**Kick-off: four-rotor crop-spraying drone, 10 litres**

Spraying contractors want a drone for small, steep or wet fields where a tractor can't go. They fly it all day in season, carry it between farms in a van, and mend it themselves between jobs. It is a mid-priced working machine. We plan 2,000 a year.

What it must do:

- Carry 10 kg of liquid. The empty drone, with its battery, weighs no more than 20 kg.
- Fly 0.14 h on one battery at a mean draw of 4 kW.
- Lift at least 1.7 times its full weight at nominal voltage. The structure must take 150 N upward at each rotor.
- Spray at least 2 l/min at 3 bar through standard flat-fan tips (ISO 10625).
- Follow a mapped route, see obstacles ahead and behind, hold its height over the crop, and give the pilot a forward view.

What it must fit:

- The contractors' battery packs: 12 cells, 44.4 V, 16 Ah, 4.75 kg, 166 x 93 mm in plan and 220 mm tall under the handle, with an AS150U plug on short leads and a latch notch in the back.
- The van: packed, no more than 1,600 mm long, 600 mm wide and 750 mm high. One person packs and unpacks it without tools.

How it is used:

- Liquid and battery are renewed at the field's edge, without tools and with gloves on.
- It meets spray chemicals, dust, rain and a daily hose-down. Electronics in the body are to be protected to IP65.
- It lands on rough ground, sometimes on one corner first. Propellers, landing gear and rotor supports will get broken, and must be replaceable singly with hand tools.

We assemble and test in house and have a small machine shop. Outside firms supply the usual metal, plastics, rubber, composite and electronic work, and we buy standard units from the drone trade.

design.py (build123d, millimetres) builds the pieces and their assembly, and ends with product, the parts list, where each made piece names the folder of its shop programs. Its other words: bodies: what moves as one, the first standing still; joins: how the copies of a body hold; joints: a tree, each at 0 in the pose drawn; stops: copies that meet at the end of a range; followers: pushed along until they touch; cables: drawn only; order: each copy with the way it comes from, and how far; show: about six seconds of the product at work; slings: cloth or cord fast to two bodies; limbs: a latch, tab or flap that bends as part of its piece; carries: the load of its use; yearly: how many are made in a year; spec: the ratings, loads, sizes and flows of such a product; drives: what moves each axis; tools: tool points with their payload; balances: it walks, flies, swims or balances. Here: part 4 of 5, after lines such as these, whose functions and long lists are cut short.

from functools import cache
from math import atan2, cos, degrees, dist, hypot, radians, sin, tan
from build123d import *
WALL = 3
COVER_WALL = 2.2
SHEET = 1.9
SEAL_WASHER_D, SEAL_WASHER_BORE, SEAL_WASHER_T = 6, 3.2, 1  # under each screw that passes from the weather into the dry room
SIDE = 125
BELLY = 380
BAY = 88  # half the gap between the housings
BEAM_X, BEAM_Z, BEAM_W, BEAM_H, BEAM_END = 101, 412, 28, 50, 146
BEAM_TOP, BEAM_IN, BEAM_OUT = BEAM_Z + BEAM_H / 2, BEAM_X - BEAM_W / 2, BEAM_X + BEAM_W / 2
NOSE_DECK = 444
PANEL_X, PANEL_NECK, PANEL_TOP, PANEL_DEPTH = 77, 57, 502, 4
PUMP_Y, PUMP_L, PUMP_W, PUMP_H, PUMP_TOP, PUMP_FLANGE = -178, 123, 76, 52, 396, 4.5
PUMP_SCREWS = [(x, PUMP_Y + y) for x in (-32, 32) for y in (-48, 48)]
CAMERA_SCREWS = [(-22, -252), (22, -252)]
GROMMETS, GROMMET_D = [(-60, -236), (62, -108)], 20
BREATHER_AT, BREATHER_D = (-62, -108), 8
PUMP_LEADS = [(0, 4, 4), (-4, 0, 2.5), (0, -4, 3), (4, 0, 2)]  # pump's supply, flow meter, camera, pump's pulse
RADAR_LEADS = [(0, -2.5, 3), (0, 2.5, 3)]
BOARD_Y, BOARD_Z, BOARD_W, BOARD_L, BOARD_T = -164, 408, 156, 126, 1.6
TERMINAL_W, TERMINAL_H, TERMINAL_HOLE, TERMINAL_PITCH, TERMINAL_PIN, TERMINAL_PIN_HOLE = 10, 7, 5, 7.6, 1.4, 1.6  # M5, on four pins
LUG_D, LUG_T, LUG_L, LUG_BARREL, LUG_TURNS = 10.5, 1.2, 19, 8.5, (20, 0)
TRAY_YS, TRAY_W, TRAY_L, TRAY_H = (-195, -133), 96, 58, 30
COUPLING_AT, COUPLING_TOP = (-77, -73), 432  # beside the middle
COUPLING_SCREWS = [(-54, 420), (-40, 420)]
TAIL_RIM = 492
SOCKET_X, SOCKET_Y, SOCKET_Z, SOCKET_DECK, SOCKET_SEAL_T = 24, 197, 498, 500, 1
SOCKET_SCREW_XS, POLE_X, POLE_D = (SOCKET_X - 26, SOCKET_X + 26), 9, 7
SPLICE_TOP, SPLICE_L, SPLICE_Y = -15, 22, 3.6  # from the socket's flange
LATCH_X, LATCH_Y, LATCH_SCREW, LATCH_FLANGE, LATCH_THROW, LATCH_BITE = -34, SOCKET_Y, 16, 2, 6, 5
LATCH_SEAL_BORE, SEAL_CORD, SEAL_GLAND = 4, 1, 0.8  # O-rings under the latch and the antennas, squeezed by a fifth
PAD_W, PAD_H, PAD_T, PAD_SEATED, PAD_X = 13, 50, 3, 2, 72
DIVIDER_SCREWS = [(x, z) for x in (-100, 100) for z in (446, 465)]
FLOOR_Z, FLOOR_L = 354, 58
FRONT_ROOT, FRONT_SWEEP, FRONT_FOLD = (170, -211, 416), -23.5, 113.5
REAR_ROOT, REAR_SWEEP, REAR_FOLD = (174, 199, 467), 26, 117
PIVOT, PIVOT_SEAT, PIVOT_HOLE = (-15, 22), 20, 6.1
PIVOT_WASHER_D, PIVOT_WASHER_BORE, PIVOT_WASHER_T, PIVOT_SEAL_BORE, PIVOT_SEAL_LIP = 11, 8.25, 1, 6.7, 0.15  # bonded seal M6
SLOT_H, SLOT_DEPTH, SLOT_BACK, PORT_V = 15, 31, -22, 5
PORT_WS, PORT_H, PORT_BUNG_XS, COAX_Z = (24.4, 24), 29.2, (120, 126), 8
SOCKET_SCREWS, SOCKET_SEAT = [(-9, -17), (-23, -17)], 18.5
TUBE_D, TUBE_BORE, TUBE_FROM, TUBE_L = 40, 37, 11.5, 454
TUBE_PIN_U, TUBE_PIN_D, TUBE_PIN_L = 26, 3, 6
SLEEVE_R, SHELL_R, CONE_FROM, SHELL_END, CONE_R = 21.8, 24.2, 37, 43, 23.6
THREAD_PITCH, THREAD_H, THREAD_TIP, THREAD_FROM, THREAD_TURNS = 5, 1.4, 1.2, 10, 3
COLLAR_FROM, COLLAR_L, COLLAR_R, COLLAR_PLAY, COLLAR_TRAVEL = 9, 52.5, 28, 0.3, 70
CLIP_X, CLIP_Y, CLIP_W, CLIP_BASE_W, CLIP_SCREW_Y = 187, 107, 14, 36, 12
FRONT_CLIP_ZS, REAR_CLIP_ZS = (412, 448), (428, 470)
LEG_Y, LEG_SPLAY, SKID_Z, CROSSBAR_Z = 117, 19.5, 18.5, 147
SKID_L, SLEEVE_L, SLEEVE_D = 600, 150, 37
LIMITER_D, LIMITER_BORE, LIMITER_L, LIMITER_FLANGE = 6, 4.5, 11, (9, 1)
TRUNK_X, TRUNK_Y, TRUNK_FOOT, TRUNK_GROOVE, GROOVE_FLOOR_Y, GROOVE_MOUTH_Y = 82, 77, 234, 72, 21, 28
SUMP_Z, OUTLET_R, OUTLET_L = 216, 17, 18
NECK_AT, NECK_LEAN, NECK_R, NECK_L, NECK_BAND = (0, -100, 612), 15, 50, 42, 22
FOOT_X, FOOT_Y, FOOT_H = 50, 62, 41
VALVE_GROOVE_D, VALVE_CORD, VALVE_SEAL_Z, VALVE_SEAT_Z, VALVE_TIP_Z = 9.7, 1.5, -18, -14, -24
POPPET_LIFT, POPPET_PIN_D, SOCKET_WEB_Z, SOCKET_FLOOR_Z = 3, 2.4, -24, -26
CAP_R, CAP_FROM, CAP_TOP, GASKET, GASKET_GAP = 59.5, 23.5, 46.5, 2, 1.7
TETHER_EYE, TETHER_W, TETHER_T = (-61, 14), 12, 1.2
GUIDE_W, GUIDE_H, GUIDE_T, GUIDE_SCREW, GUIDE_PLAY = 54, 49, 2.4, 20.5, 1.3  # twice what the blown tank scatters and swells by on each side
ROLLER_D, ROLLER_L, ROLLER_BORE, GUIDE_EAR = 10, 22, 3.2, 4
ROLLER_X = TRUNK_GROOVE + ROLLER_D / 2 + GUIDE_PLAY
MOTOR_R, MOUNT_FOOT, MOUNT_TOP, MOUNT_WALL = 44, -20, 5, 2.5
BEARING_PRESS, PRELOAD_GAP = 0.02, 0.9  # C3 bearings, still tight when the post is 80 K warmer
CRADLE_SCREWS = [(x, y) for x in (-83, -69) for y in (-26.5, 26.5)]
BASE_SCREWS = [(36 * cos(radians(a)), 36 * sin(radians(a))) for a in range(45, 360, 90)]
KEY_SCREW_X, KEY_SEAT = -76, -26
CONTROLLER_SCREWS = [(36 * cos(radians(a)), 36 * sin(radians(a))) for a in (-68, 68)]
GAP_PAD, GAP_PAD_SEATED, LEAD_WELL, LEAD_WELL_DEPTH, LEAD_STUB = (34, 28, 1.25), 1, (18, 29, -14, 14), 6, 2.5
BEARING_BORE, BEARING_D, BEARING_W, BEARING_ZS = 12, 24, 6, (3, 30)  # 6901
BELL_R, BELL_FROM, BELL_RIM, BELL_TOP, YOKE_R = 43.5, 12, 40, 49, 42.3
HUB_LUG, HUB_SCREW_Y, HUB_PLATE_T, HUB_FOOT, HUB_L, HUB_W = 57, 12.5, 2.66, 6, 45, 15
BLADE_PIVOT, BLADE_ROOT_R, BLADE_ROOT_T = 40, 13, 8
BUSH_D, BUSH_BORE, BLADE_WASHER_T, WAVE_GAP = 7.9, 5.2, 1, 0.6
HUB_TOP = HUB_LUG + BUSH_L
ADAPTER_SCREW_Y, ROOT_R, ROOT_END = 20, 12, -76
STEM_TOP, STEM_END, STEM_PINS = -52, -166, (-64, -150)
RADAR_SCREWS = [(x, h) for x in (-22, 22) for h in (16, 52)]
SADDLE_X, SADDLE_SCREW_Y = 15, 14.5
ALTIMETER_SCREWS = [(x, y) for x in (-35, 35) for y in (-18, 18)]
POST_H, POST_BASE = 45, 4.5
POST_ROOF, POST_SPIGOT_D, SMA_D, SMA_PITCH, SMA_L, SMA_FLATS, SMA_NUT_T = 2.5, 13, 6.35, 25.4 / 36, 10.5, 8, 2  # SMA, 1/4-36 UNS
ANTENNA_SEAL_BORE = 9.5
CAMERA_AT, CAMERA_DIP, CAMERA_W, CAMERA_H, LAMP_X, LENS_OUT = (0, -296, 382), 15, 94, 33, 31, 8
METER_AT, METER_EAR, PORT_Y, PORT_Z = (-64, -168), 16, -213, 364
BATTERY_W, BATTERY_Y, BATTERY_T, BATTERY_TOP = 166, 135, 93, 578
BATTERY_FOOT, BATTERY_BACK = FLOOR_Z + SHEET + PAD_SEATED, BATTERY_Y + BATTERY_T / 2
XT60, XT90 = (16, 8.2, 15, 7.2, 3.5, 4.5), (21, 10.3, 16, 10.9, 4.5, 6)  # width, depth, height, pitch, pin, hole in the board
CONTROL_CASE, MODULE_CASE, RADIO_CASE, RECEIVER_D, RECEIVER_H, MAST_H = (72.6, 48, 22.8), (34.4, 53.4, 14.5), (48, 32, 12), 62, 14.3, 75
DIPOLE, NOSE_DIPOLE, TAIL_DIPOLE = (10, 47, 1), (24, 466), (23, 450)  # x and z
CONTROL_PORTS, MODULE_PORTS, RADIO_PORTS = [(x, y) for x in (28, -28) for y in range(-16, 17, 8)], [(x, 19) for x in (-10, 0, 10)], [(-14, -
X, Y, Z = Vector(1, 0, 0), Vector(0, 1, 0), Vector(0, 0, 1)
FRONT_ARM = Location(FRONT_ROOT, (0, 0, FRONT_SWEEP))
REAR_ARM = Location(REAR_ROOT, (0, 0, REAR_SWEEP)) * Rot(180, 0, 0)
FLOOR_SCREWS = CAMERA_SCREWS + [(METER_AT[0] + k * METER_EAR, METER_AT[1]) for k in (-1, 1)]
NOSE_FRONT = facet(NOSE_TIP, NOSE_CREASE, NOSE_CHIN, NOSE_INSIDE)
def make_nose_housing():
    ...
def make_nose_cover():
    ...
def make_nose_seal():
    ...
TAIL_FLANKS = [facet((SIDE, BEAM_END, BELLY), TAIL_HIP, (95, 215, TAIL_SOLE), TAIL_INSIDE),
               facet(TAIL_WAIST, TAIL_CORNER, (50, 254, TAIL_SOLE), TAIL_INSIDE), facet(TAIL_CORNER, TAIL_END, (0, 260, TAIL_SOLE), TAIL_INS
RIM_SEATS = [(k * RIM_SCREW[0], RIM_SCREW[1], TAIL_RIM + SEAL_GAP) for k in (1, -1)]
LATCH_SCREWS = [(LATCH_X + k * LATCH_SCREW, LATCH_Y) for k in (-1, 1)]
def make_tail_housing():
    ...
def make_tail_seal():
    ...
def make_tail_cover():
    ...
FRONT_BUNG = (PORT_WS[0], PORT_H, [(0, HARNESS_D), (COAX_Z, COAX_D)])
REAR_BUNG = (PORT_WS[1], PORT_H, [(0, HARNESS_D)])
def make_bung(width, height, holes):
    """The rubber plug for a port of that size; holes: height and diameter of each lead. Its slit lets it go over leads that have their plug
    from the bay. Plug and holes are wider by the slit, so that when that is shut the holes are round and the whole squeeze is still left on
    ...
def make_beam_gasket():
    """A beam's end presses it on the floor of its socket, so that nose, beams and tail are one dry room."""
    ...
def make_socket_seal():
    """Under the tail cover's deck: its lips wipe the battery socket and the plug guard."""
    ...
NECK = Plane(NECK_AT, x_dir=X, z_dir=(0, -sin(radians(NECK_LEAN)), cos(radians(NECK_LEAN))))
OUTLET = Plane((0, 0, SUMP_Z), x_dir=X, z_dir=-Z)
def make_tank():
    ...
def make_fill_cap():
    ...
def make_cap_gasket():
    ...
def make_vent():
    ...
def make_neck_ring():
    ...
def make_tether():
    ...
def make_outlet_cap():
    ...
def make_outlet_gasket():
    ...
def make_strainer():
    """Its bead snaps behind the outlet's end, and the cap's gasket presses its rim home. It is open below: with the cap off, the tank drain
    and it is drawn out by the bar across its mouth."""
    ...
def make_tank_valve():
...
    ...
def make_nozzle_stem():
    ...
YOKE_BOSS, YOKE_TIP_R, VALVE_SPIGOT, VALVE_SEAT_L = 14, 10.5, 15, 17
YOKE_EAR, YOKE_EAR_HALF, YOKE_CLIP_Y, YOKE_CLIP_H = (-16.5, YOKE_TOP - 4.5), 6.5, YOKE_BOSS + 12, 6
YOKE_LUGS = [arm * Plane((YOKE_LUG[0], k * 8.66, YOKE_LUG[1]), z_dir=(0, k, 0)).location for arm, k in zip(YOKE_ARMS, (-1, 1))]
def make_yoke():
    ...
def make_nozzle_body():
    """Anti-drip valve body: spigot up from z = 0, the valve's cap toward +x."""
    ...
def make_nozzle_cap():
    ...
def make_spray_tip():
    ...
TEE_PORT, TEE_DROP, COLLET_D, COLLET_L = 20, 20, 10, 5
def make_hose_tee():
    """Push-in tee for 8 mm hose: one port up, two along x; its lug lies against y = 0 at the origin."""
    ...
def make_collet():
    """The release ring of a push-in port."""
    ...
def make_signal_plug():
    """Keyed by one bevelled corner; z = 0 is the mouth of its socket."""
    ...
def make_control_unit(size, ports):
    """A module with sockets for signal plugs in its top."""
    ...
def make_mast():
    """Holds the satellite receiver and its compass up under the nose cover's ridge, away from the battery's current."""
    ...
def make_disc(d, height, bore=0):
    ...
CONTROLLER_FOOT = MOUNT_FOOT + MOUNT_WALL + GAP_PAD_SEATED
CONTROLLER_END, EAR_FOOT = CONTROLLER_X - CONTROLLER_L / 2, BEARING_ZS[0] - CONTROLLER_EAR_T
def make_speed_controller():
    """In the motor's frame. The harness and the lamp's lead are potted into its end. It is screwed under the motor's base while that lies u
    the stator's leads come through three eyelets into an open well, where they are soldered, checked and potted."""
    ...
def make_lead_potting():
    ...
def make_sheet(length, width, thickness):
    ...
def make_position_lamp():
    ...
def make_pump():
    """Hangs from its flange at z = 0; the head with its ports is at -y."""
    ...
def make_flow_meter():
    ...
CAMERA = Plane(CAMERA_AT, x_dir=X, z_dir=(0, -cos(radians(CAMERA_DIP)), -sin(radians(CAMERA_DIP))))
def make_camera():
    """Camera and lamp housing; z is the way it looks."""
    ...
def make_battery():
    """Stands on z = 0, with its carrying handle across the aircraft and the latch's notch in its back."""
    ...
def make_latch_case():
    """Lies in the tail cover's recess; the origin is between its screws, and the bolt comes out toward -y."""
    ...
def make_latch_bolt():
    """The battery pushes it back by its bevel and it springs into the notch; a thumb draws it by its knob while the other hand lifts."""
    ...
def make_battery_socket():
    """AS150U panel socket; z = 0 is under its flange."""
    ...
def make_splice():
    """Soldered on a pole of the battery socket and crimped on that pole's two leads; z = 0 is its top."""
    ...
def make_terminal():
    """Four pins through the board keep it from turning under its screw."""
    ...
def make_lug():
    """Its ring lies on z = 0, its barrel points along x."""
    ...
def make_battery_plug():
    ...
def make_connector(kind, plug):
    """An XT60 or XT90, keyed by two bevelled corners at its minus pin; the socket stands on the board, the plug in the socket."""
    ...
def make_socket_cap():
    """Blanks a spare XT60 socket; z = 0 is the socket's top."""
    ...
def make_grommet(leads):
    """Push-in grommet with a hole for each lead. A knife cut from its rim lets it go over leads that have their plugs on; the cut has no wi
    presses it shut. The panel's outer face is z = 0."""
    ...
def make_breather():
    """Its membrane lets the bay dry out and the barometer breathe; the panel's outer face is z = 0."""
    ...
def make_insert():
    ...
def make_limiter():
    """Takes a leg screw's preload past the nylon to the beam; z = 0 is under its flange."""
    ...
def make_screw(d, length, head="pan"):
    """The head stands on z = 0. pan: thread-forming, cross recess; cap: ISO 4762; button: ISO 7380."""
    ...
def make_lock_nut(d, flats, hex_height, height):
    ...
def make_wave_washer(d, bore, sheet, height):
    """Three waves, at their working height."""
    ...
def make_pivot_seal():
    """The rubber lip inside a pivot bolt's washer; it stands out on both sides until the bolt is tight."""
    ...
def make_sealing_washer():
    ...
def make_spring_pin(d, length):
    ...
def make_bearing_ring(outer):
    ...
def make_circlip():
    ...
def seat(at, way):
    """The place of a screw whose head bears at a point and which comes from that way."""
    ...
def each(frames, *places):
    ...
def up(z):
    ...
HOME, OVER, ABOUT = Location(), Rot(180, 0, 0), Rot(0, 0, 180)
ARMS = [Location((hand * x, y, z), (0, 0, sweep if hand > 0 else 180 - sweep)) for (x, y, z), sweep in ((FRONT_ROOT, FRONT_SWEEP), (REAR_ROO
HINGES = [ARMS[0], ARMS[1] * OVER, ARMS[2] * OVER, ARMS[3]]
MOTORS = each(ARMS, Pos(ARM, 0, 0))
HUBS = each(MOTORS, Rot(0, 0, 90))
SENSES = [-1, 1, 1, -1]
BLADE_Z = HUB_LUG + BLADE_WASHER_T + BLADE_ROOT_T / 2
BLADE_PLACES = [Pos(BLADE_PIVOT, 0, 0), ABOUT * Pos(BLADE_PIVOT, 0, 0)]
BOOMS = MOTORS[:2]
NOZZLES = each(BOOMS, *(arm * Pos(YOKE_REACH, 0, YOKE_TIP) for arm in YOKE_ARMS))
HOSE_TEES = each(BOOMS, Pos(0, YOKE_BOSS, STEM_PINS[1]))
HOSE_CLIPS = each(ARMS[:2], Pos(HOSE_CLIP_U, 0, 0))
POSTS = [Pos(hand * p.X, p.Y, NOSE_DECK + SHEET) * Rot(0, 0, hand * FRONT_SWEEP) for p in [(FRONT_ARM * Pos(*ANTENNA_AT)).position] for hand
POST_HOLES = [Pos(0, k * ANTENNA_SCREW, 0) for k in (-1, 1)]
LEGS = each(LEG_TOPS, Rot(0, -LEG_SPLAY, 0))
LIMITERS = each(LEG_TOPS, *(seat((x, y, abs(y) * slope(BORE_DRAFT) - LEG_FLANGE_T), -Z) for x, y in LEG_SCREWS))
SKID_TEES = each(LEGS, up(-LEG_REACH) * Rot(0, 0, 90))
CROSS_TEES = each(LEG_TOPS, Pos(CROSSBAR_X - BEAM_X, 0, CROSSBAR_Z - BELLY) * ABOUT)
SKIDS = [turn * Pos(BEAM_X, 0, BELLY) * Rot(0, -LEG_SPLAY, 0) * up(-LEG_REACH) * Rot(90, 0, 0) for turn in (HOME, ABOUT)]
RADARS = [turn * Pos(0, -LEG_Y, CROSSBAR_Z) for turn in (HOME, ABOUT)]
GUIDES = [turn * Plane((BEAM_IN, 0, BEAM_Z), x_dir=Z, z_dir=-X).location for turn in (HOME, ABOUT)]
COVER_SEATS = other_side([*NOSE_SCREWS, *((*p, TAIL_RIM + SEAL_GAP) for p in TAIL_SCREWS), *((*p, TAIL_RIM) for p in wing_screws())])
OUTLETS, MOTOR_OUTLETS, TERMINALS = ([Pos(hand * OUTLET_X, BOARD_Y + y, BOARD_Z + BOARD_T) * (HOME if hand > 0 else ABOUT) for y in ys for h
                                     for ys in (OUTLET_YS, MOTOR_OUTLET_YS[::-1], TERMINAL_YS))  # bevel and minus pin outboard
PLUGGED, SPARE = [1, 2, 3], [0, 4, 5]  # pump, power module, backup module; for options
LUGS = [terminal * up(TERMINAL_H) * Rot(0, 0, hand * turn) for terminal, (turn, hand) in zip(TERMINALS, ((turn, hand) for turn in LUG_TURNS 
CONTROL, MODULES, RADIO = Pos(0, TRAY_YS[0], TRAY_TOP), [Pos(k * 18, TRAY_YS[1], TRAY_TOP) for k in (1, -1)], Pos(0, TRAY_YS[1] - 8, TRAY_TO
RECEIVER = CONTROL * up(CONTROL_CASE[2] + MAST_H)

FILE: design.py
SIGNAL_SOCKETS = [(copy, place * Pos(*port, size[2])) for copy, place, size, ports in (
    ("Flight controller-1", CONTROL, CONTROL_CASE, CONTROL_PORTS), ("Power module-1", MODULES[0], MODULE_CASE, MODULE_PORTS), ("Radio receiver-1", RADIO, RADIO_CASE, RADIO_PORTS))
    for port in ports]
SOCKET = Pos(0, SOCKET_Y, SOCKET_Z - 8)
LATCH = Pos(LATCH_X, LATCH_Y, SOCKET_DECK)
COVER_WASHERS, RIM_WASHERS = ([Pos(*p) * up(COVER_WALL) for p in seats] for seats in (COVER_SEATS, RIM_SEATS))
LATCH_WASHERS = [Pos(*p, SOCKET_DECK + LATCH_FLANGE) for p in LATCH_SCREWS]
ROOT_SEATS = each(HINGES, *(seat((*p, k * SOCKET_SEAT), Z * k) for p in SOCKET_SCREWS for k in (-1, 1)))
UNDER_WINGS = [n for n, place in enumerate(ROOT_SEATS) if place.position.Z > REAR_ROOT[2]]  # these heads lie in the dry room
PIVOT_WASHERS = [Pos((h * Pos(*PIVOT)).position) * up(PIVOT_SEAT) for h in HINGES]
DIPOLES = [Plane(wall.intersect(Axis((x, 0, z), Y)), x_dir=wall.z_dir.cross(Z), z_dir=-wall.z_dir).location
           for wall, (x, z) in ((NOSE_FRONT.offset(-PANEL_DEPTH - WALL), NOSE_DIPOLE), (TAIL_FLANKS[2].offset(-WALL), TAIL_DIPOLE))]
PORT_BUNGS = [Plane((hand * x, (arm * Pos(-SLOT_DEPTH, (PORT_V + SLOT_BACK) / 2)).position.Y, arm.position.Z), x_dir=Y * hand, z_dir=X * hand).location
              for arm, x in zip((FRONT_ARM, REAR_ARM), PORT_BUNG_XS) for hand in (1, -1)]
CLIP_LEVELS = ((-1, FRONT_CLIP_ZS), (1, REAR_CLIP_ZS))


def ear_screws(frames, ears):
    return each(frames, *(seat((x, -EAR_HEAD, z), -Y) for x, z in ears))


def roller_seat(way):
    return seat((0, way * (ROLLER_L / 2 + 0.1 + GUIDE_EAR), BEAM_IN - ROLLER_X), Y * way)


def clip_screws(row):
    return [seat((hand * (SIDE + 3), way * CLIP_Y + k * CLIP_SCREW_Y, zs[row]), X * hand) for hand in (1, -1) for way, zs in CLIP_LEVELS for k in (-1, 1)]


PLACES = {
    "Nose housing": [HOME], "Nose cover": [HOME], "Nose seal": [HOME], "Tail housing": [HOME], "Tail cover": [HOME], "Tail seal": [up(TAIL_RIM)],
    "Left beam": [Pos(BEAM_X, 0, BEAM_Z)], "Right beam": [Pos(-BEAM_X, 0, BEAM_Z) * ABOUT],
    "Divider": [Pos(0, BAY, BEAM_TOP) * Rot(90, 0, 0)],
    "Divider screw": [seat((x, BAY - SHEET, z), -Y) for x, z in DIVIDER_SCREWS],
    "Battery floor": [Pos(0, LEG_Y, FLOOR_Z)],
    "Battery pad": [Pos(hand * PAD_X, LEG_Y, FLOOR_Z + SHEET) for hand in (1, -1)],
    "Latch case": [LATCH], "Latch bolt": [LATCH], "Latch seal": [Pos(*p, SOCKET_DECK - SEAL_GLAND / 2) for p in LATCH_SCREWS],
    "Latch washer": LATCH_WASHERS, "Latch screw": each(LATCH_WASHERS, up(SEAL_WASHER_T)),
    "Rim washer": RIM_WASHERS, "Rim screw": each(RIM_WASHERS, up(SEAL_WASHER_T)),
    "Cover insert": [Pos(*p) for p in COVER_SEATS],
    "Cover washer": COVER_WASHERS, "Cover screw": each(COVER_WASHERS, up(SEAL_WASHER_T)),
    "Shoulder plate": [HINGES[0] * up(NOSE_DECK - FRONT_ROOT[2]), HINGES[1] * up(FRONT_ROOT[2] - NOSE_DECK - SHEET)],
    "Antenna post": POSTS, "Antenna jack": each(POSTS, up(JACK_SEAT)), "Jack nut": each(POSTS, up(POST_H)), "Antenna": each(POSTS, up(POST_H)),
    "Antenna seal": each(POSTS, up(POST_H + SEAL_GLAND / 2)),
    "Post insert": each(POSTS, *(h * up(-SHEET) for h in POST_HOLES)), "Post screw": each(POSTS, *(h * up(POST_BASE) for h in POST_HOLES)),
    "Front clip": [Pos(SIDE, -CLIP_Y, REAR_ROOT[2]), Pos(-SIDE, -CLIP_Y, REAR_ROOT[2]) * ABOUT],
    "Left rear clip": [Pos(SIDE, CLIP_Y, FRONT_ROOT[2])], "Right rear clip": [Pos(-SIDE, CLIP_Y, FRONT_ROOT[2]) * ABOUT],
    "Lower clip screw": clip_screws(0), "Upper clip screw": clip_screws(1),
    "Tank guide": GUIDES, "Guide screw": each(GUIDES, *(Pos(k * GUIDE_SCREW, 0, GUIDE_T) for k in (-1, 1))),
    "Guide roller": each(GUIDES, seat((0, -ROLLER_L / 2, BEAM_IN - ROLLER_X), Y)),
    "Roller bolt": each(GUIDES, roller_seat(-1)), "Roller nut": each(GUIDES, roller_seat(1)),
    "Tank socket": [Pos(*COUPLING_AT, COUPLING_TOP)], "Tank socket screw": [seat((x, 2.92 - BAY, z), Y) for x, z in COUPLING_SCREWS],
    "Pump grommet": [Pos(*GROMMETS[0], BELLY) * OVER], "Radar grommet": [Pos(*GROMMETS[1], BELLY) * OVER], "Breather": [Pos(*BREATHER_AT, BELLY) * OVER],
    "Front bung": PORT_BUNGS[:2], "Rear bung": PORT_BUNGS[2:],
    "Beam gasket": [Plane((hand * BEAM_X, way * BEAM_END, BEAM_Z), x_dir=X, z_dir=Y * -way).location for way in (-1, 1) for hand in (1, -1)],

    "Root socket": HINGES, "Hinge end": HINGES, "Lock collar": each(HINGES, ALONG_ARM.location),
    "Root washer": [ROOT_SEATS[n] for n in UNDER_WINGS], "Root screw": [place * up(SEAL_WASHER_T if n in UNDER_WINGS else 0) for n, place in enumerate(ROOT_SEATS)],
    "Pivot bush": each(HINGES, Pos(*PIVOT)), "Pivot washer": PIVOT_WASHERS, "Pivot seal": PIVOT_WASHERS, "Pivot bolt": each(PIVOT_WASHERS, up(PIVOT_WASHER_T)),
    "Pivot nut": [Pos((h * Pos(*PIVOT)).position) * Location((0, 0, 0), a.orientation) * up(-PIVOT_SEAT) * OVER for h, a in zip(HINGES, ARMS)],
    "Arm tube": each(ARMS, ALONG_ARM.location * up(TUBE_FROM)), "Tube pin": each(HINGES, seat((TUBE_PIN_U, SHELL_R - 0.2, 0), Y)),
    "Hose clip": HOSE_CLIPS, "Hose clip screw": ear_screws(HOSE_CLIPS, [HOSE_CLIP_EAR]),

    "Motor mount": MOTORS, "Clamp cap": MOTORS, "Clamp screw": each(MOTORS, *(Pos(*p, 6.5) for p in CRADLE_SCREWS)),
    "Key screw": each(MOTORS, seat((KEY_SCREW_X, 0, KEY_SEAT), -Z)),
    "Speed controller": MOTORS, "Controller screw": each(MOTORS, *(seat((*p, EAR_FOOT), -Z) for p in CONTROLLER_SCREWS)), "Lead potting": MOTORS,
    "Gap pad": each(MOTORS, Pos(CONTROLLER_END + 2 + GAP_PAD[0] / 2, 0, CONTROLLER_FOOT - GAP_PAD[2])), "Position lamp": each(MOTORS, Pos(LAMP_AT, 0, LAMP_Z)),
    "Motor base": MOTORS, "Lead bush": each(MOTORS, *(Pos(*p, BEARING_ZS[0]) for p in LEAD_HOLES)), "Base screw": each(MOTORS, *(seat((*p, MOUNT_FOOT), -Z) for p in BASE_SCREWS)),
    "Bearing outer ring": each(MOTORS, *map(up, BEARING_ZS)), "Bearing inner ring": each(MOTORS, *map(up, BEARING_ZS)),
    "Bearing spring": each(MOTORS, up(BEARING_TOP)), "Stator": MOTORS,
    "Magnet ring": HUBS, "Bell": HUBS, "Motor shaft": HUBS, "Circlip": each(HUBS, up(BEARING_ZS[0] - 1)),
    "Prop hub": HUBS, "Hub plate": each(HUBS, up(HUB_TOP)), "Hub screw": each(HUBS, *(Pos(0, k * HUB_SCREW_Y, BELL_TOP + HUB_FOOT) for k in (-1, 1))),
    "Plate screw": each(HUBS, up(HUB_TOP + HUB_PLATE_T)), "Blade screw": each(HUBS, *(p * up(HUB_TOP + HUB_PLATE_T) for p in BLADE_PLACES)),
    "Blade washer": each(HUBS, *(p * up(z) for z in (HUB_LUG, BLADE_Z + BLADE_ROOT_T / 2) for p in BLADE_PLACES)),
    "Blade bush": each(HUBS, *(p * up(HUB_LUG) for p in BLADE_PLACES)), "Blade spring": each(HUBS, *(p * up(HUB_TOP - WAVE_GAP) for p in BLADE_PLACES)),
    "Clockwise blade": each([HUBS[0], HUBS[3]], *(p * up(BLADE_Z) for p in BLADE_PLACES)),
    "Anticlockwise blade": each(HUBS[1:3], *(p * up(BLADE_Z) for p in BLADE_PLACES)),

    "Leg socket": LEGS, "Leg limiter": LIMITERS, "Leg screw": each(LIMITERS, up(LIMITER_FLANGE[1])), "Leg clamp screw": ear_screws(LEGS, LEG_EARS),
    "Leg key screw": each(LEGS, seat((0, -TEE_BOSS, LEG_KEY_Z), -Y)),
    "Leg": each(LEGS, up(TEE_SEAT - LEG_REACH)), "Crossbar": [Plane((-CROSSBAR_L / 2, y, CROSSBAR_Z), x_dir=-Z, z_dir=X).location for y in (-LEG_Y, LEG_Y)],
    "Crossbar tee face": CROSS_TEES, "Crossbar tee back": CROSS_TEES, "Crossbar clamp screw": ear_screws(CROSS_TEES, CROSS_EARS),
    "Crossbar tee screw": each(CROSS_TEES, *(seat(Y * k * TEE_BOSS, Y * k) for k in (-1, 1))),
    "Skid tee": SKID_TEES, "Skid clamp screw": ear_screws(SKID_TEES, TEE_EARS), "Skid screw": each(SKID_TEES, *(seat((0, -TEE_BOSS, z), -Y) for z in TEE_SCREW_ZS)),
    "Skid": each(SKIDS, up(-SKID_L / 2)), "Skid sleeve": each(SKIDS, up(-SKID_L / 2), up(SKID_L / 2 - SLEEVE_L)),

    "Radar bracket": RADARS, "Radar saddle": each(RADARS, *(Pos(k * SADDLE_X, 0, 0) for k in (-1, 1))),
    "Saddle screw": each(RADARS, *(seat((*p, BRACKET_Z), -Z) for p in SADDLE_SCREWS)), "Bracket screw": each(RADARS, seat((0, 0, BRACKET_Z), -Z)),
    "Obstacle radar": each(RADARS, RADAR_FACE.location * up(SHEET / 2)),
    "Radar screw": each(RADARS, *(RADAR_FACE.location * seat((*p, -SHEET / 2), -Z) for p in RADAR_SCREWS)),
    "Height radar": [RADARS[0] * up(BRACKET_Z)], "Height radar screw": [RADARS[0] * Pos(*p, BRACKET_Z + SHEET) for p in ALTIMETER_SCREWS],
    "Camera": [CAMERA.location], "Camera lens": [CAMERA.location * up(LENS_OUT)], "Camera lamp": [CAMERA.location * Pos(k * LAMP_X, 0, -2) for k in (-1, 1)],
    "Camera screw": [seat((*p, BELLY - 3), -Z) for p in CAMERA_SCREWS],

    "Pump": [Pos(0, PUMP_Y, PUMP_TOP)], "Pump screw": [seat((*p, PUMP_TOP - PUMP_FLANGE), -Z) for p in PUMP_SCREWS],
    "Flow meter": [Pos(*METER_AT, BELLY)], "Meter screw": [seat((*p, BELLY - 2.5), -Z) for p in FLOOR_SCREWS[2:]],
    "Nozzle adapter": each(BOOMS, up(MOUNT_FOOT)), "Adapter screw": each(BOOMS, *(seat((0, k * ADAPTER_SCREW_Y, MOUNT_FOOT - 4.4), -Z) for k in (-1, 1))),
    "Nozzle root": BOOMS, "Nozzle stem": each(BOOMS, up(STEM_END)), "Yoke": BOOMS,
    "Root bolt": each(BOOMS, seat((0, ROOT_R, STEM_PINS[0]), Y)), "Yoke bolt": each(BOOMS, seat((0, YOKE_BOSS + 3, STEM_PINS[1]), Y)),
    "Stem nut": each(BOOMS, seat((0, -ROOT_R, STEM_PINS[0]), -Y), seat((0, -YOKE_BOSS, STEM_PINS[1]), -Y)),
    "Yoke clamp screw": each(BOOMS, seat((YOKE_EAR_HALF - 0.05, *YOKE_EAR), X)), "Yoke arm screw": each(BOOMS, *YOKE_LUGS),
    "Hose tee": HOSE_TEES, "Collet": [*each(HOSE_TEES, *(seat((k * TEE_PORT, 8, -TEE_DROP), X * k) for k in (1, -1)), Pos(0, 12, 12 - TEE_DROP)),
                                      *(seat((55, PORT_Y + k * TEE_PORT, PORT_Z), Y * k) for k in (-1, 1))],
    "Nozzle body": NOZZLES, "Nozzle cap": each(NOZZLES, up(-43)), "Spray tip": each(NOZZLES, up(-56)),

    "Power board": [Pos(0, BOARD_Y, BOARD_Z)], "Power socket": OUTLETS, "Power plug": [OUTLETS[k] * up(XT60[2]) for k in PLUGGED],
    "Motor socket": MOTOR_OUTLETS, "Motor plug": each(MOTOR_OUTLETS, up(XT90[2])), "Main terminal": TERMINALS,
    "Main lug": LUGS, "Terminal screw": each(LUGS, up(LUG_T)), "Socket cap": [OUTLETS[k] * up(XT60[2]) for k in SPARE],
    "Control tray": [Pos(0, y, BOARD_Z + BOARD_T) for y in TRAY_YS], "Tray screw": [Pos(x, BOARD_Y + y, BOARD_Z + BOARD_T + 2.2) for x, y in BOARD_HOLES],
    "Flight controller": [CONTROL], "Receiver mast": [CONTROL * up(CONTROL_CASE[2])], "Satellite receiver": [RECEIVER],
    "Power module": MODULES, "Radio receiver": [RADIO], "Radio antenna": DIPOLES, "Signal plug": [place for _, place in SIGNAL_SOCKETS],
    "Socket seal": [Pos(0, SOCKET_Y, SOCKET_DECK - COVER_WALL - SOCKET_SEAL_T)],
    "Battery socket": [SOCKET], "Plug guard": [SOCKET * up(3)], "Socket screw": [SOCKET * Pos(x, 0, 3 + SHEET) for x in SOCKET_SCREW_XS],
    "Main splice": [SOCKET * Pos(SOCKET_X + pole * POLE_X, 0, SPLICE_TOP) for pole in (1, -1)],
    "Battery": [Pos(0, BATTERY_Y, BATTERY_FOOT)], "Battery plug": [SOCKET * Pos(SOCKET_X, 0, 8)],
    "Battery button": [seat((hand * 78.5, BATTERY_Y - 15, BATTERY_TOP - 16), X * hand) for hand in (1, -1)],

    "Tank": [HOME], "Tank valve": [Pos(*COUPLING_AT, BEAM_TOP)], "Valve poppet": [Pos(*COUPLING_AT, BEAM_TOP + POPPET_LIFT)], "Valve grommet": [Pos(*COUPLING_AT, BEAM_TOP)],
    "Valve seal": [Pos(*COUPLING_AT, BEAM_TOP + VALVE_SEAL_Z)], "Strainer": [up(SUMP_Z - OUTLET_L)],
    "Tank foot": [Pos(hand * FOOT_X, y, TRUNK_FOOT) * (HOME if hand > 0 else ABOUT) for hand in (1, -1) for y in (-FOOT_Y, FOOT_Y)],
    "Neck ring": [NECK.location], "Tether": [NECK.location],
    "Ring screw": [NECK.location * seat((TETHER_W / 2 + 3.8, *TETHER_EYE), X)], "Ring nut": [NECK.location * seat((-TETHER_W / 2 - 3.8, *TETHER_EYE), -X)],
    "Fill cap": [NECK.location], "Cap gasket": [NECK.location * up(NECK_L + GASKET_GAP - GASKET)], "Vent": [NECK.location],
    "Outlet cap": [OUTLET.location], "Outlet gasket": [OUTLET.location * up(OUTLET_L + GASKET_GAP - GASKET)],
}


def placed(name, piece):
    return [place * piece for place in PLACES[name]]


if __name__ == "__main__":
    assembly = Compound(children=[
        *placed("Nose housing", make_nose_housing()),  # Nose housing
        *placed("Nose cover", make_nose_cover()),  # Nose cover
        *placed("Nose seal", make_nose_seal()),  # Nose seal
        *placed("Tail housing", make_tail_housing()),  # Tail housing
        *placed("Tail cover", make_tail_cover()),  # Tail cover
        *placed("Tail seal", make_tail_seal()),  # Tail seal
        *placed("Left beam", make_side_beam()),  # Left beam
        *placed("Right beam", make_side_beam()),  # Right beam
        *placed("Divider", make_divider()),  # Divider
        *placed("Divider screw", make_screw(2.9, 9.5)),  # Divider screw
        *placed("Battery floor", make_battery_floor()),  # Battery floor
        *placed("Battery pad", make_battery_pad()),  # Battery pad
        *placed("Latch case", make_latch_case()),  # Latch case
        *placed("Latch bolt", make_latch_bolt()),  # Latch bolt
        *placed("Latch seal", make_o_ring(LATCH_SEAL_BORE, SEAL_CORD)),  # Latch seal
        *placed("Latch washer", make_sealing_washer()),  # Latch washer
        *placed("Latch screw", make_screw(2.9, 19)),  # Latch screw
        *placed("Rim washer", make_sealing_washer()),  # Rim washer
        *placed("Rim screw", make_screw(2.9, 13)),  # Rim screw
        *placed("Cover insert", make_insert()),  # Cover insert
        *placed("Cover washer", make_sealing_washer()),  # Cover washer
        *placed("Cover screw", make_screw(3, 8, "button")),  # Cover screw
        *placed("Shoulder plate", make_shoulder_plate()),  # Shoulder plate
        *placed("Antenna post", make_antenna_post()),  # Antenna post
        *placed("Antenna jack", make_antenna_jack()),  # Antenna jack
        *placed("Jack nut", make_jack_nut()),  # Jack nut
        *placed("Antenna", make_antenna()),  # Antenna
        *placed("Antenna seal", make_o_ring(ANTENNA_SEAL_BORE, SEAL_CORD)),  # Antenna seal
        *placed("Post insert", make_insert()),  # Post insert
        *placed("Post screw", make_screw(3, 12, "button")),  # Post screw
        *placed("Front clip", make_front_clip()),  # Front clip
        *placed("Left rear clip", make_rear_clip(1)),  # Left rear clip
        *placed("Right rear clip", make_rear_clip(-1)),  # Right rear clip
        *placed("Lower clip screw", make_screw(2.9, 9.5)),  # Lower clip screw
        *placed("Upper clip screw", make_screw(2.9, 9.5)),  # Upper clip screw
        *placed("Tank guide", make_tank_guide()),  # Tank guide
        *placed("Guide screw", make_screw(2.9, 6.5)),  # Guide screw
        *placed("Guide roller", make_guide_roller()),  # Guide roller
        *placed("Roller bolt", make_screw(3, 35, "cap")),  # Roller bolt
        *placed("Roller nut", make_lock_nut(3, 5.5, 2.4, 4)),  # Roller nut
        *placed("Tank socket", make_tank_socket()),  # Tank socket
        *placed("Tank socket screw", make_screw(2.9, 9.5)),  # Tank socket screw
        *placed("Pump grommet", make_grommet(PUMP_LEADS)),  # Pump grommet
        *placed("Radar grommet", make_grommet(RADAR_LEADS)),  # Radar grommet
        *placed("Front bung", make_bung(*FRONT_BUNG)),  # Front bung
        *placed("Rear bung", make_bung(*REAR_BUNG)),  # Rear bung
        *placed("Beam gasket", make_beam_gasket()),  # Beam gasket
        *placed("Breather", make_breather()),  # Breather
        *placed("Root socket", make_root_socket()),  # Root socket
        *placed("Root washer", make_sealing_washer()),  # Root washer
        *placed("Root screw", make_screw(2.9, 13)),  # Root screw
        *placed("Hinge end", make_hinge_end()),  # Hinge end
        *placed("Pivot bush", make_pivot_bush()),  # Pivot bush
        *placed("Pivot bolt", make_screw(6, 50, "button")),  # Pivot bolt
        *placed("Pivot washer", make_disc(PIVOT_WASHER_D, PIVOT_WASHER_T, PIVOT_WASHER_BORE)),  # Pivot washer
        *placed("Pivot seal", make_pivot_seal()),  # Pivot seal
        *placed("Pivot nut", make_lock_nut(6, 10, 5.2, 7)),  # Pivot nut
        *placed("Lock collar", make_lock_collar()),  # Lock collar
        *placed("Arm tube", make_arm_tube()),  # Arm tube
        *placed("Tube pin", make_spring_pin(TUBE_PIN_D, TUBE_PIN_L)),  # Tube pin
        *placed("Hose clip", make_hose_clip()),  # Hose clip
        *placed("Hose clip screw", make_screw(2.9, 13)),  # Hose clip screw
        *placed("Motor mount", make_motor_mount()),  # Motor mount
        *placed("Clamp cap", make_clamp_cap()),  # Clamp cap
        *placed("Clamp screw", make_screw(3, 12, "cap")),  # Clamp screw
        *placed("Key screw", make_screw(3, 8, "button")),  # Key screw
        *placed("Speed controller", make_speed_controller()),  # Speed controller
        *placed("Controller screw", make_screw(3, 12, "cap")),  # Controller screw
        *placed("Lead potting", make_lead_potting()),  # Lead potting
        *placed("Gap pad", make_sheet(*GAP_PAD)),  # Gap pad
        *placed("Position lamp", make_position_lamp()),  # Position lamp
        *placed("Motor base", make_motor_base()),  # Motor base
        *placed("Lead bush", make_lead_bush()),  # Lead bush
        *placed("Base screw", make_screw(3, 30, "cap")),  # Base screw
        *placed("Bearing outer ring", make_bearing_ring(True)),  # Bearing outer ring
        *placed("Bearing inner ring", make_bearing_ring(False)),  # Bearing inner ring
        *placed("Bearing spring", make_wave_washer(15.6, 12.8, 0.2, PRELOAD_GAP)),  # Bearing spring
        *placed("Stator", make_stator()),  # Stator
        *placed("Magnet ring", make_magnet_ring()),  # Magnet ring
        *placed("Bell", make_bell()),  # Bell
        *placed("Motor shaft", make_motor_shaft()),  # Motor shaft
        *placed("Circlip", make_circlip()),  # Circlip
        *placed("Prop hub", make_prop_hub()),  # Prop hub
        *placed("Hub plate", make_hub_plate()),  # Hub plate
        *placed("Hub screw", make_screw(4, 12, "button")),  # Hub screw
        *placed("Plate screw", make_screw(5, 10, "button")),  # Plate screw
        *placed("Blade screw", make_screw(5, 20, "button")),  # Blade screw
        *placed("Blade bush", make_blade_bush()),  # Blade bush
        *placed("Blade washer", make_disc(16, BLADE_WASHER_T, 8.4)),  # Blade washer
        *placed("Blade spring", make_wave_washer(14, 8.2, 0.15, WAVE_GAP)),  # Blade spring
        *placed("Clockwise blade", make_blade(-1)),  # Clockwise blade
        *placed("Anticlockwise blade", make_blade(1)),  # Anticlockwise blade
        *placed("Leg socket", make_leg_socket()),  # Leg socket
        *placed("Leg limiter", make_limiter()),  # Leg limiter
        *placed("Leg screw", make_screw(4, 20, "cap")),  # Leg screw
        *placed("Leg clamp screw", make_screw(2.9, 13)),  # Leg clamp screw
        *placed("Leg key screw", make_screw(2.9, 9.5)),  # Leg key screw
        *placed("Leg", make_leg()),  # Leg
        *placed("Crossbar", make_crossbar()),  # Crossbar
        *placed("Crossbar tee face", make_crossbar_tee(-1)),  # Crossbar tee face
        *placed("Crossbar tee back", make_crossbar_tee(1)),  # Crossbar tee back
        *placed("Crossbar clamp screw", make_screw(2.9, 13)),  # Crossbar clamp screw
        *placed("Crossbar tee screw", make_screw(2.9, 9.5)),  # Crossbar tee screw
        *placed("Skid tee", make_skid_tee()),  # Skid tee
        *placed("Skid clamp screw", make_screw(2.9, 13)),  # Skid clamp screw
        *placed("Skid screw", make_screw(2.9, 9.5)),  # Skid screw
        *placed("Skid", make_skid()),  # Skid
        *placed("Skid sleeve", make_skid_sleeve()),  # Skid sleeve
        *placed("Radar bracket", make_radar_bracket()),  # Radar bracket
        *placed("Radar saddle", make_radar_saddle()),  # Radar saddle
        *placed("Saddle screw", make_screw(2.9, 9.5)),  # Saddle screw
        *placed("Bracket screw", make_screw(2.9, 6.5)),  # Bracket screw
        *placed("Obstacle radar", make_obstacle_radar()),  # Obstacle radar
        *placed("Radar screw", make_screw(3, 6, "button")),  # Radar screw
        *placed("Height radar", make_height_radar()),  # Height radar
        *placed("Height radar screw", make_screw(3, 6, "button")),  # Height radar screw
        *placed("Camera", make_camera()),  # Camera
        *placed("Camera lens", make_disc(14, 1)),  # Camera lens
        *placed("Camera lamp", make_disc(17, 2.5)),  # Camera lamp
        *placed("Camera screw", make_screw(2.9, 9.5)),  # Camera screw
        *placed("Pump", make_pump()),  # Pump
        *placed("Pump screw", make_screw(3.9, 13)),  # Pump screw
        *placed("Flow meter", make_flow_meter()),  # Flow meter
        *placed("Meter screw", make_screw(2.9, 9.5)),  # Meter screw
        *placed("Nozzle adapter", make_nozzle_adapter()),  # Nozzle adapter
        *placed("Adapter screw", make_screw(2.9, 13)),  # Adapter screw
        *placed("Nozzle root", make_nozzle_root()),  # Nozzle root
        *placed("Nozzle stem", make_nozzle_stem()),  # Nozzle stem
        *placed("Yoke", make_yoke()),  # Yoke
        *placed("Root bolt", make_screw(3, 30, "button")),  # Root bolt
        *placed("Yoke bolt", make_screw(3, 35, "cap")),  # Yoke bolt
        *placed("Yoke clamp screw", make_screw(2.9, 13)),  # Yoke clamp screw
        *placed("Yoke arm screw", make_screw(2.9, 6.5)),  # Yoke arm screw
        *placed("Stem nut", make_lock_nut(3, 5.5, 2.4, 4)),  # Stem nut
        *placed("Hose tee", make_hose_tee()),  # Hose tee
        *placed("Collet", make_collet()),  # Collet
        *placed("Nozzle body", make_nozzle_body()),  # Nozzle body
        *placed("Nozzle cap", make_nozzle_cap()),  # Nozzle cap
        *placed("Spray tip", make_spray_tip()),  # Spray tip
        *placed("Power board", make_power_board()),  # Power board
        *placed("Power socket", make_connector(XT60, False)),  # Power socket
        *placed("Power plug", make_connector(XT60, True)),  # Power plug
        *placed("Motor socket", make_connector(XT90, False)),  # Motor socket
        *placed("Motor plug", make_connector(XT90, True)),  # Motor plug
        *placed("Main terminal", make_terminal()),  # Main terminal
        *placed("Main lug", make_lug()),  # Main lug
        *placed("Terminal screw", make_screw(5, 8, "cap")),  # Terminal screw
        *placed("Socket cap", make_socket_cap()),  # Socket cap
        *placed("Control tray", make_control_tray()),  # Control tray
        *placed("Tray screw", make_screw(2.9, 13)),  # Tray screw
        *placed("Flight controller", make_control_unit(CONTROL_CASE, CONTROL_PORTS)),  # Flight controller
        *placed("Receiver mast", make_mast()),  # Receiver mast
        *placed("Satellite receiver", make_disc(RECEIVER_D, RECEIVER_H)),  # Satellite receiver
        *placed("Power module", make_control_unit(MODULE_CASE, MODULE_PORTS)),  # Power module
        *placed("Radio receiver", make_control_unit(RADIO_CASE, RADIO_PORTS)),  # Radio receiver
        *placed("Radio antenna", make_sheet(*DIPOLE)),  # Radio antenna
        *placed("Signal plug", make_signal_plug()),  # Signal plug
        *placed("Battery socket", make_battery_socket()),  # Battery socket
        *placed("Main splice", make_splice()),  # Main splice
        *placed("Socket seal", make_socket_seal()),  # Socket seal
        *placed("Plug guard", make_plug_guard()),  # Plug guard
        *placed("Socket screw", make_screw(2.9, 13)),  # Socket screw
        *placed("Battery", make_battery()),  # Battery
        *placed("Battery plug", make_battery_plug()),  # Battery plug
        *placed("Battery button", make_disc(11, 2.5)),  # Battery button
        *placed("Tank", make_tank()),  # Tank

        *placed("Tank valve", make_tank_valve()),  # Tank valve
        *placed("Valve poppet", make_valve_poppet()),  # Valve poppet
        *placed("Valve grommet", make_valve_grommet()),  # Valve grommet
        *placed("Valve seal", make_o_ring(VALVE_GROOVE_D, VALVE_CORD)),  # Valve seal
        *placed("Strainer", make_strainer()),  # Strainer
        *placed("Tank foot", make_tank_foot()),  # Tank foot
        *placed("Neck ring", make_neck_ring()),  # Neck ring
        *placed("Tether", make_tether()),  # Tether
        *placed("Ring screw", make_screw(3, 25, "cap")),  # Ring screw
        *placed("Ring nut", make_lock_nut(3, 5.5, 2.4, 4)),  # Ring nut
        *placed("Fill cap", make_fill_cap()),  # Fill cap
        *placed("Cap gasket", make_cap_gasket()),  # Cap gasket
        *placed("Vent", make_vent()),  # Vent
        *placed("Outlet cap", make_outlet_cap()),  # Outlet cap
        *placed("Outlet gasket", make_outlet_gasket()),  # Outlet gasket
    ])


# ---------------------------------------------------------------- the product

NYLON = "PA6-GF30"
PROFILE, PLATE, DIE_CAST = "aluminium 6063-T6", "aluminium 5052-H32", "aluminium A380"
BLACK, ORANGE, YELLOW, ANODISED, PAINTED = "#2e2e30 plastic", "#f47b16 plastic", "#f0a818 plastic", "#333335 paint", "#38383a paint"
MOTOR = "frameless brushless outrunner motor 8120, 100 rpm/V, 48 V, 36 slots and 42 magnets"
VALVE = "self-sealing plug-in tank valve, 12 mm, spring-loaded poppet"
GROMMET = "rubber grommet, split, IP65, for several leads and a 20 mm hole, 3 mm panel"
SEALING_WASHER = "bonded sealing washer M3, 3.2 x 6 x 1, stainless steel faced with EPDM"
BONDED_SEAL = "bonded seal M6, 6.7 x 11 x 1, stainless steel and nitrile"
ZINC_FLAKE = "black zinc flake"  # ISO 10683, 480 hours of salt spray
LATCH_UNIT = "slam latch with a spring-loaded bevelled bolt and thumb knob, 6 mm throw, 8 N, holds 500 N"


def made(material, finish, **words):
    return {"material": material, "finish": finish, **words}


def unit(name, finish, grams, **words):
    return {"bought": name, "finish": finish, "grams": grams, **words}


def fastener(size, finish="stainless steel"):
    return {"bought": size, "finish": finish}


def thread(male, d, pitch, start, end):
    return {"male": male, "d": d, "pitch": pitch, "from": start, "to": end}


PIECES = {
    "Nose housing": made(NYLON, BLACK),
    "Nose cover": made("ASA", ORANGE),
    "Nose seal": made("foam", "black rubber"),  # soft closed-cell EPDM, ASTM D1056 2A1
    "Tail housing": made(NYLON, BLACK),
    "Tail cover": made("ASA", ORANGE),
    "Tail seal": made("foam", "black rubber"),  # closed-cell EPDM
    "Left beam": made(PROFILE, ANODISED, folder="side_beam"),
    "Right beam": made(PROFILE, ANODISED, folder="side_beam"),
    "Divider": made(PLATE, ANODISED),
    "Divider screw": fastener("TAPPING 2.9x9.5"),
    "Battery floor": made(PLATE, ANODISED),
    "Battery pad": made("foam", "black rubber"),
    "Latch case": unit(LATCH_UNIT, "blackened steel", 18, material="stainless steel 304"),
    "Latch bolt": unit(LATCH_UNIT, "blackened steel", 18, material="stainless steel 304"),
    "Latch seal": {"bought": "ORING 4x1"},
    "Latch washer": unit(SEALING_WASHER, "stainless steel", 0.1, material="stainless steel 304"),
    "Latch screw": fastener("TAPPING 2.9x19"),
    "Rim washer": unit(SEALING_WASHER, "stainless steel", 0.1, material="stainless steel 304"),
    "Rim screw": fastener("TAPPING 2.9x13"),
    "Cover insert": {"bought": "INSERT M3x5"},
    "Cover washer": unit(SEALING_WASHER, "stainless steel", 0.1, material="stainless steel 304"),
    "Cover screw": fastener("ISO7380 M3x8"),
    "Shoulder plate": made(PLATE, ANODISED),
    "Antenna post": made(NYLON, BLACK),
    "Antenna jack": unit("SMA bulkhead jack on a coaxial lead with a 4 mm MMCX plug", "brass", 4, material="brass C360", threads=[thread(True, SMA_D, SMA_PITCH, (0, 0, 0), (0, 0, SMA_L))]),
    "Jack nut": unit("SMA panel nut 1/4-36", "brass", 0.4, material="brass C360", threads=[thread(False, SMA_D, SMA_PITCH, (0, 0, 0), (0, 0, SMA_NUT_T))]),
    "Antenna": unit("helical GNSS antenna, sealed to IP67, with an O-ring gland in its foot, screws on an SMA jack", BLACK, 28, threads=[thread(False, SMA_D, SMA_PITCH, (0, 0, SMA_NUT_T + 0.5), (0, 0, SMA_L - POST_ROOF))]),
    "Antenna seal": {"bought": "ORING 9.5x1"},
    "Post insert": {"bought": "INSERT M3x5"},
    "Post screw": fastener("ISO7380 M3x12"),
    "Front clip": made(NYLON, BLACK),
    "Left rear clip": made(NYLON, BLACK),
    "Right rear clip": made(NYLON, BLACK),
    "Lower clip screw": fastener("TAPPING 2.9x9.5"),
    "Upper clip screw": fastener("TAPPING 2.9x9.5"),
    "Tank guide": made(NYLON, BLACK),
    "Guide screw": fastener("TAPPING 2.9x6.5"),
    "Guide roller": made("acetal (POM)", BLACK),
    "Roller bolt": fastener("ISO4762 M3x35"),
    "Roller nut": fastener("ISO10511 M3"),
    "Tank socket": made("PP", BLACK),
    "Tank socket screw": fastener("TAPPING 2.9x9.5"),
    "Pump grommet": unit(GROMMET, "black rubber", 2.4, material="rubber"),
    "Radar grommet": unit(GROMMET, "black rubber", 2.4, material="rubber"),
    "Front bung": made("rubber EPDM", "black rubber"),
    "Rear bung": made("rubber EPDM", "black rubber"),
    "Beam gasket": made("foam", "black rubber"),  # closed-cell EPDM
    "Breather": unit("push-in membrane breather for an 8 mm hole, IP67", "black rubber", 0.4, material="silicone"),
    "Root socket": made(NYLON, BLACK),
    "Root washer": unit(SEALING_WASHER, "stainless steel", 0.1, material="stainless steel 304"),
    "Root screw": fastener("TAPPING 2.9x13"),
    "Hinge end": made(NYLON, BLACK),
    "Pivot bush": made("brass C360", "brass"),
    "Pivot bolt": fastener("ISO7380 M6x50"),
    "Pivot washer": unit(BONDED_SEAL, "stainless steel", 0.32, material="stainless steel 304"),
    "Pivot seal": unit(BONDED_SEAL, "black rubber", 0.023, material="rubber NBR"),
    "Pivot nut": fastener("ISO7040 M6"),
    "Lock collar": made(NYLON, BLACK),
    "Arm tube": unit("carbon fibre tube 40 x 37, 3K twill, cut to 454 and drilled", "#2b2b2d plastic", 130, material="carbon fibre"),
    "Tube pin": unit("slotted spring pin ISO 8752 3 x 6, heavy duty", "stainless steel", 0.2, material="stainless spring steel 301"),
    "Hose clip": made("PA6", BLACK),
    "Hose clip screw": fastener("TAPPING 2.9x13"),
    "Motor mount": made(DIE_CAST, PAINTED),
    "Clamp cap": made(DIE_CAST, PAINTED),
    "Clamp screw": fastener("ISO4762 M3x12"),
    "Key screw": fastener("ISO7380 M3x8"),
    "Speed controller": unit("brushless speed controller, potted, 12S 52 V 80 A, 100 A peak, IPX7, with potted-in supply and throttle lead and three solder eyelets", BLACK, 85),
    "Controller screw": fastener("ISO4762 M3x12"),
    "Lead potting": unit("polyurethane potting resin", BLACK, 2.4, material="resin"),
    "Gap pad": unit("thermal gap pad 34 x 28 x 1.25, 3 W/mK, self-adhesive", "#8a8f98 plastic", 3, material="silicone"),
    "Position lamp": unit("LED position lamp with driver, 48 V 1 W", "clear", 6),
    "Motor base": made(DIE_CAST, PAINTED),
    "Lead bush": unit("rubber grommet for a 7 mm hole, 7 x 3.8, 4 mm panel", "black rubber", 0.3, material="rubber EPDM"),
    "Base screw": fastener("ISO4762 M3x30"),
    "Bearing outer ring": {"bought": "BEARING 6901"},
    "Bearing inner ring": {"bought": "BEARING 6901"},
    "Bearing spring": unit("wave spring washer for a 16 mm bore, 15.6 x 12.8 x 0.2, 20 N", "stainless steel", 0.1, material="stainless spring steel 301", flexible=True),
    "Stator": unit(MOTOR, "copper", 330),
    "Magnet ring": unit(MOTOR, PAINTED, 125),
    "Bell": made(DIE_CAST, PAINTED),
    "Motor shaft": made("stainless steel 303", "stainless steel"),
    "Circlip": unit("shaft circlip DIN 471 12 x 1, groove 11.5 x 1.1", "stainless steel", 0.5, material="stainless spring steel 301", flexible=True),
    "Prop hub": made(DIE_CAST, PAINTED),
    "Hub plate": made("aluminium 6061-T6", ANODISED),
    "Hub screw": fastener("ISO7380 M4x12", ZINC_FLAKE),
    "Plate screw": fastener("ISO7380 M5x10", ZINC_FLAKE),
    "Blade screw": fastener("ISO7380 M5x20", ZINC_FLAKE),
    "Blade bush": made("stainless steel 303", "stainless steel"),
    "Blade washer": unit("plastic washer M8, 8.4 x 16 x 1, thin, nylon", BLACK, 0.17, material="pa66"),
    "Blade spring": unit("wave spring washer 8 x 14 x 0.15, for 8 mm shaft, 25 N", "stainless steel", 0.12, material="stainless spring steel 301", flexible=True),
    "Clockwise blade": made(NYLON, BLACK),
    "Anticlockwise blade": made(NYLON, BLACK),
    "Leg socket": made(NYLON, BLACK),
    "Leg limiter": unit("flanged compression limiter for M4, 6 x 4.5 x 11, flange 9 x 1", "stainless steel", 1.4, material="stainless steel 304"),
    "Leg screw": fastener("ISO4762 M4x20"),
    "Leg clamp screw": fastener("TAPPING 2.9x13"),
    "Leg key screw": fastener("TAPPING 2.9x9.5"),
    "Leg": made(PROFILE, ANODISED),
    "Crossbar": made(PROFILE, ANODISED),
    "Crossbar tee face": made(NYLON, BLACK),
    "Crossbar tee back": made(NYLON, BLACK),
    "Crossbar clamp screw": fastener("TAPPING 2.9x13"),
    "Crossbar tee screw": fastener("TAPPING 2.9x9.5"),
    "Skid tee": made(NYLON, BLACK),
    "Skid clamp screw": fastener("TAPPING 2.9x13"),
    "Skid screw": fastener("TAPPING 2.9x9.5"),
    "Skid": made(PROFILE, ANODISED),
    "Skid sleeve": made("foam", "black rubber"),
    "Radar bracket": made(PLATE, ANODISED),
    "Radar saddle": made(NYLON, BLACK),
    "Saddle screw": fastener("TAPPING 2.9x9.5"),
    "Bracket screw": fastener("TAPPING 2.9x6.5"),
    "Obstacle radar": unit("24 GHz obstacle radar, CAN, 12 V 2 W", BLACK, 95, threads=[thread(False, 3, 0.5, (*p, 0), (*p, 7)) for p in RADAR_SCREWS]),
    "Radar screw": fastener("ISO7380 M3x6"),
    "Height radar": unit("24 GHz terrain radar, CAN, 12 V 2 W", BLACK, 110, threads=[thread(False, 3, 0.5, (*p, 0), (*p, -7)) for p in ALTIMETER_SCREWS]),
    "Height radar screw": fastener("ISO7380 M3x6"),
    "Camera": unit("1080p flight camera in a lamp housing, 12 V 2 W", BLACK, 70),
    "Camera lens": unit("camera window 14 x 1", "#8a6a6e plastic", 0.4, material="glass"),
    "Camera lamp": unit("LED lamp 12 V 1.5 W", "#e6e2a8 plastic", 2),
    "Camera screw": fastener("TAPPING 2.9x9.5"),
    "Pump": unit("brushless diaphragm pump 5 l/min 0.35 MPa, 48 V 150 W, with driver, inlet elbow and outlet tee", BLACK, 388),
    "Pump screw": fastener("TAPPING 3.9x13"),
    "Flow meter": unit("turbine flow meter 0.2 to 6 l/min, 5 V", BLACK, 35),
    "Meter screw": fastener("TAPPING 2.9x9.5"),
    "Nozzle adapter": made(NYLON, BLACK),
    "Adapter screw": fastener("TAPPING 2.9x13"),
    "Nozzle root": made("silicone", "black rubber"),
    "Nozzle stem": made(PROFILE, ANODISED),
    "Yoke": made(NYLON, BLACK),
    "Root bolt": fastener("ISO7380 M3x30"),
    "Yoke bolt": fastener("ISO4762 M3x35"),
    "Yoke clamp screw": fastener("TAPPING 2.9x13"),
    "Yoke arm screw": fastener("TAPPING 2.9x6.5"),
    "Stem nut": fastener("ISO10511 M3"),
    "Hose tee": unit("push-in tee for 8 mm hose with mounting lug, 10 bar", BLACK, 14),
    "Collet": unit("release ring of an 8 mm push-in port", "#1420d8 plastic", 0.4),
    "Nozzle body": unit("nozzle body with anti-drip diaphragm valve, 8 mm push-in inlet", BLACK, 32, material="acetal (POM)"),
    "Nozzle cap": unit("bayonet nozzle cap", "#1fa823 plastic", 5, material="acetal (POM)"),
    "Spray tip": unit("flat fan spray tip 110-015, ISO 10625", "#1fa823 plastic", 2, material="acetal (POM)"),
    "Power board": made("FR4", "black plastic"),
    "Power socket": unit("XT60 board socket 60 A", YELLOW, 4),
    "Power plug": unit("XT60 cable plug 60 A", YELLOW, 4),
    "Motor socket": unit("XT90 board socket 90 A", YELLOW, 8),
    "Motor plug": unit("XT90 cable plug 90 A", YELLOW, 8),
    "Main terminal": unit("M5 screw terminal for boards, four solder pins, 150 A", "brass", 5, material="brass C360", threads=[thread(False, 5, 0.8, (0, 0, 0), (0, 0, TERMINAL_H))]),
    "Main lug": unit("crimp ring lug M5 for 8 AWG, tinned copper, with heat-shrink sleeve", "copper", 4, material="copper"),
    "Terminal screw": fastener("ISO4762 M5x8"),
    "Socket cap": unit("blanking cap for an XT60 socket", "black rubber", 0.7, material="silicone"),
    "Control tray": made("ABS", BLACK),
    "Tray screw": fastener("TAPPING 2.9x13"),
    "Flight controller": unit("agricultural flight controller with IMU and barometer, 5 V 3 W", "#505358 paint", 120),
    "Receiver mast": unit("GNSS mast 75 mm, non-magnetic, with adhesive foot and plate", BLACK, 12),
    "Satellite receiver": unit("dual-antenna RTK GNSS receiver with backup compass, 5 V 1 W", BLACK, 55),
    "Power module": unit("power module 48 V to 5 V and 12 V, 3 A, fused, with CAN hub", "#505358 paint", 50),
    "Radio receiver": unit("12-channel 2.4 GHz radio receiver with video link and two antenna sockets, 5 V 1 W", BLACK, 30),
    "Radio antenna": unit("2.4 GHz self-adhesive dipole antenna, 2 dBi, on a coaxial lead with an MMCX plug", BLACK, 3),
    "Signal plug": unit("latching signal plug, JST GH 4-way, crimped on its lead", "#e8e4d8 plastic", 0.3),
    "Battery socket": unit("AS150U panel socket 150 A, 280 A peak, anti-spark", YELLOW, 30),
    "Main splice": unit("crimp splice for two 8 AWG leads on a 7 mm pin, tinned copper in adhesive heat-shrink", BLACK, 11),
    "Socket seal": made("rubber EPDM", "black rubber"),
    "Plug guard": made(PLATE, ANODISED),
    "Socket screw": fastener("TAPPING 2.9x13"),
    "Battery": unit("12S 44.4 V 16 Ah lithium polymer smart battery in a hard case, with battery management, protection board and thermistor", BLACK, 4750),
    "Battery plug": unit("AS150U battery plug 150 A, 280 A peak, with grip", BLACK, 45),
    "Battery button": unit("handle pivot cap", "stainless steel", 2),
    "Tank": made("HDPE", "#e2e2e2 plastic"),
    "Tank valve": unit(VALVE, BLACK, 7, material="acetal (POM)"),
    "Valve poppet": unit(VALVE, BLACK, 1, material="acetal (POM)"),
    "Valve grommet": unit("EPDM tank grommet for a 14 mm hole, 14 x 10, 2.5 mm wall", "black rubber", 0.7, material="rubber EPDM"),
    "Valve seal": unit("O-ring 9.5 x 1.5 EPDM", "black rubber", 0.1, material="rubber EPDM"),
    "Strainer": unit("suction strainer, 50 mesh", "stainless steel", 12, material="stainless steel 316"),
    "Tank foot": made("rubber EPDM", "black rubber"),
    "Neck ring": made("PP", BLACK),
    "Tether": made("TPE", "black rubber"),
    "Ring screw": fastener("ISO4762 M3x25"),
    "Ring nut": fastener("ISO10511 M3"),
    "Fill cap": made("PP", BLACK),
    "Cap gasket": made("rubber EPDM", "black rubber"),
    "Vent": unit("snap-in breather vent 10 mm", BLACK, 3, material="PP"),
    "Outlet cap": made("PP", BLACK),
    "Outlet gasket": made("rubber EPDM", "black rubber"),
}
for piece_name, entry in PIECES.items():
    if "bought" not in entry:
        entry.setdefault("folder", piece_name.lower().replace(" ", "_"))


def named(name, k=0, of=1):
    """The copies of a piece, or the k-th of so many equal shares of them."""
    count = len(PLACES[name]) // of
    return [f"{name}-{k * count + n + 1}" for n in range(count)]


def shares(names, k, of):
    return [copy for name in names for copy in named(name, k, of)]


def place_of(copy):
    name, _, number = copy.rpartition("-")
    return PLACES[name][int(number) - 1]


def spot(frame, *point):
    return [round(v, 3) for v in (frame * Pos(*point)).position]


def heading(frame, way=Z):
    return [round(v, 6) for v in (frame * Pos(way)).position - frame.position]


def put(copies, way, travel, **words):
    return {"put": [copies] if isinstance(copies, str) else copies, "from": list(way), "travel": travel, **words}


def drive(copies, travel=40):
    """Steps for screws, nuts and inserts, each along its own axis."""
    ways = {}
    for copy in copies:
        ways.setdefault(tuple(v + 0.0 for v in heading(place_of(copy))), []).append(copy)
    return [put(together, way, travel) for way, together in ways.items()]


def aside(name, first, *steps):
    return {"group": name, "steps": [{"put": [first]}, *steps]}


def blades(k):
    return named("Anticlockwise blade" if SENSES[k] > 0 else "Clockwise blade", k // 2, 2)


def collets(k):
    return named("Collet")[3 * k:3 * k + 3]


ARM_PIECES = ["Hinge end", "Pivot bush", "Arm tube", "Tube pin", "Motor mount", "Clamp cap", "Clamp screw", "Key screw", "Speed controller", "Controller screw", "Lead potting", "Gap pad", "Position lamp",
              "Motor base", "Lead bush", "Base screw", "Bearing outer ring", "Stator"]
BOOM_PIECES = ["Hose clip", "Hose clip screw", "Nozzle adapter", "Adapter screw", "Nozzle root", "Nozzle stem", "Yoke", "Root bolt", "Yoke bolt", "Stem nut",
               "Yoke clamp screw", "Yoke arm screw", "Hose tee", "Nozzle body", "Nozzle cap", "Spray tip"]
ROTOR_PIECES = ["Bearing inner ring", "Bearing spring", "Magnet ring", "Bell", "Motor shaft", "Circlip", "Prop hub", "Hub plate", "Hub screw", "Plate screw", "Blade screw",
                "Blade bush", "Blade washer", "Blade spring"]
BOARD_PIECES = ["Power socket", "Motor socket", "Main terminal"]
CORNERS = ["front left", "front right", "rear left", "rear right"]
BLADE_SWING = (-110, 110)  # nearly to where a blade meets the hub
COLLAR_OFF = 360 * COLLAR_TRAVEL / THREAD_PITCH  # a collar leaves its thread after four turns, slides the rest and stays on its arm
JAW_ROOT, JAW_SPREAD = (CLIP_X - SIDE - 21, 6), 6.8
UP, DOWN = [0, 0, 1], [0, 0, -1]

bodies = {"frame": ["Nose housing-1"],
          "tank": shares(["Tank", "Tank valve", "Valve grommet", "Valve seal", "Strainer", "Tank foot", "Neck ring", "Tether", "Ring screw", "Ring nut"], 0, 1),
          "poppet": ["Valve poppet-1"], "fill cap": ["Fill cap-1", "Cap gasket-1", "Vent-1"], "outlet cap": ["Outlet cap-1", "Outlet gasket-1"],
          "battery": shares(["Battery", "Battery button"], 0, 1), "plug": ["Battery plug-1"], "latch": ["Latch bolt-1"], "left roller": ["Guide roller-1"], "right roller": ["Guide roller-2"]}
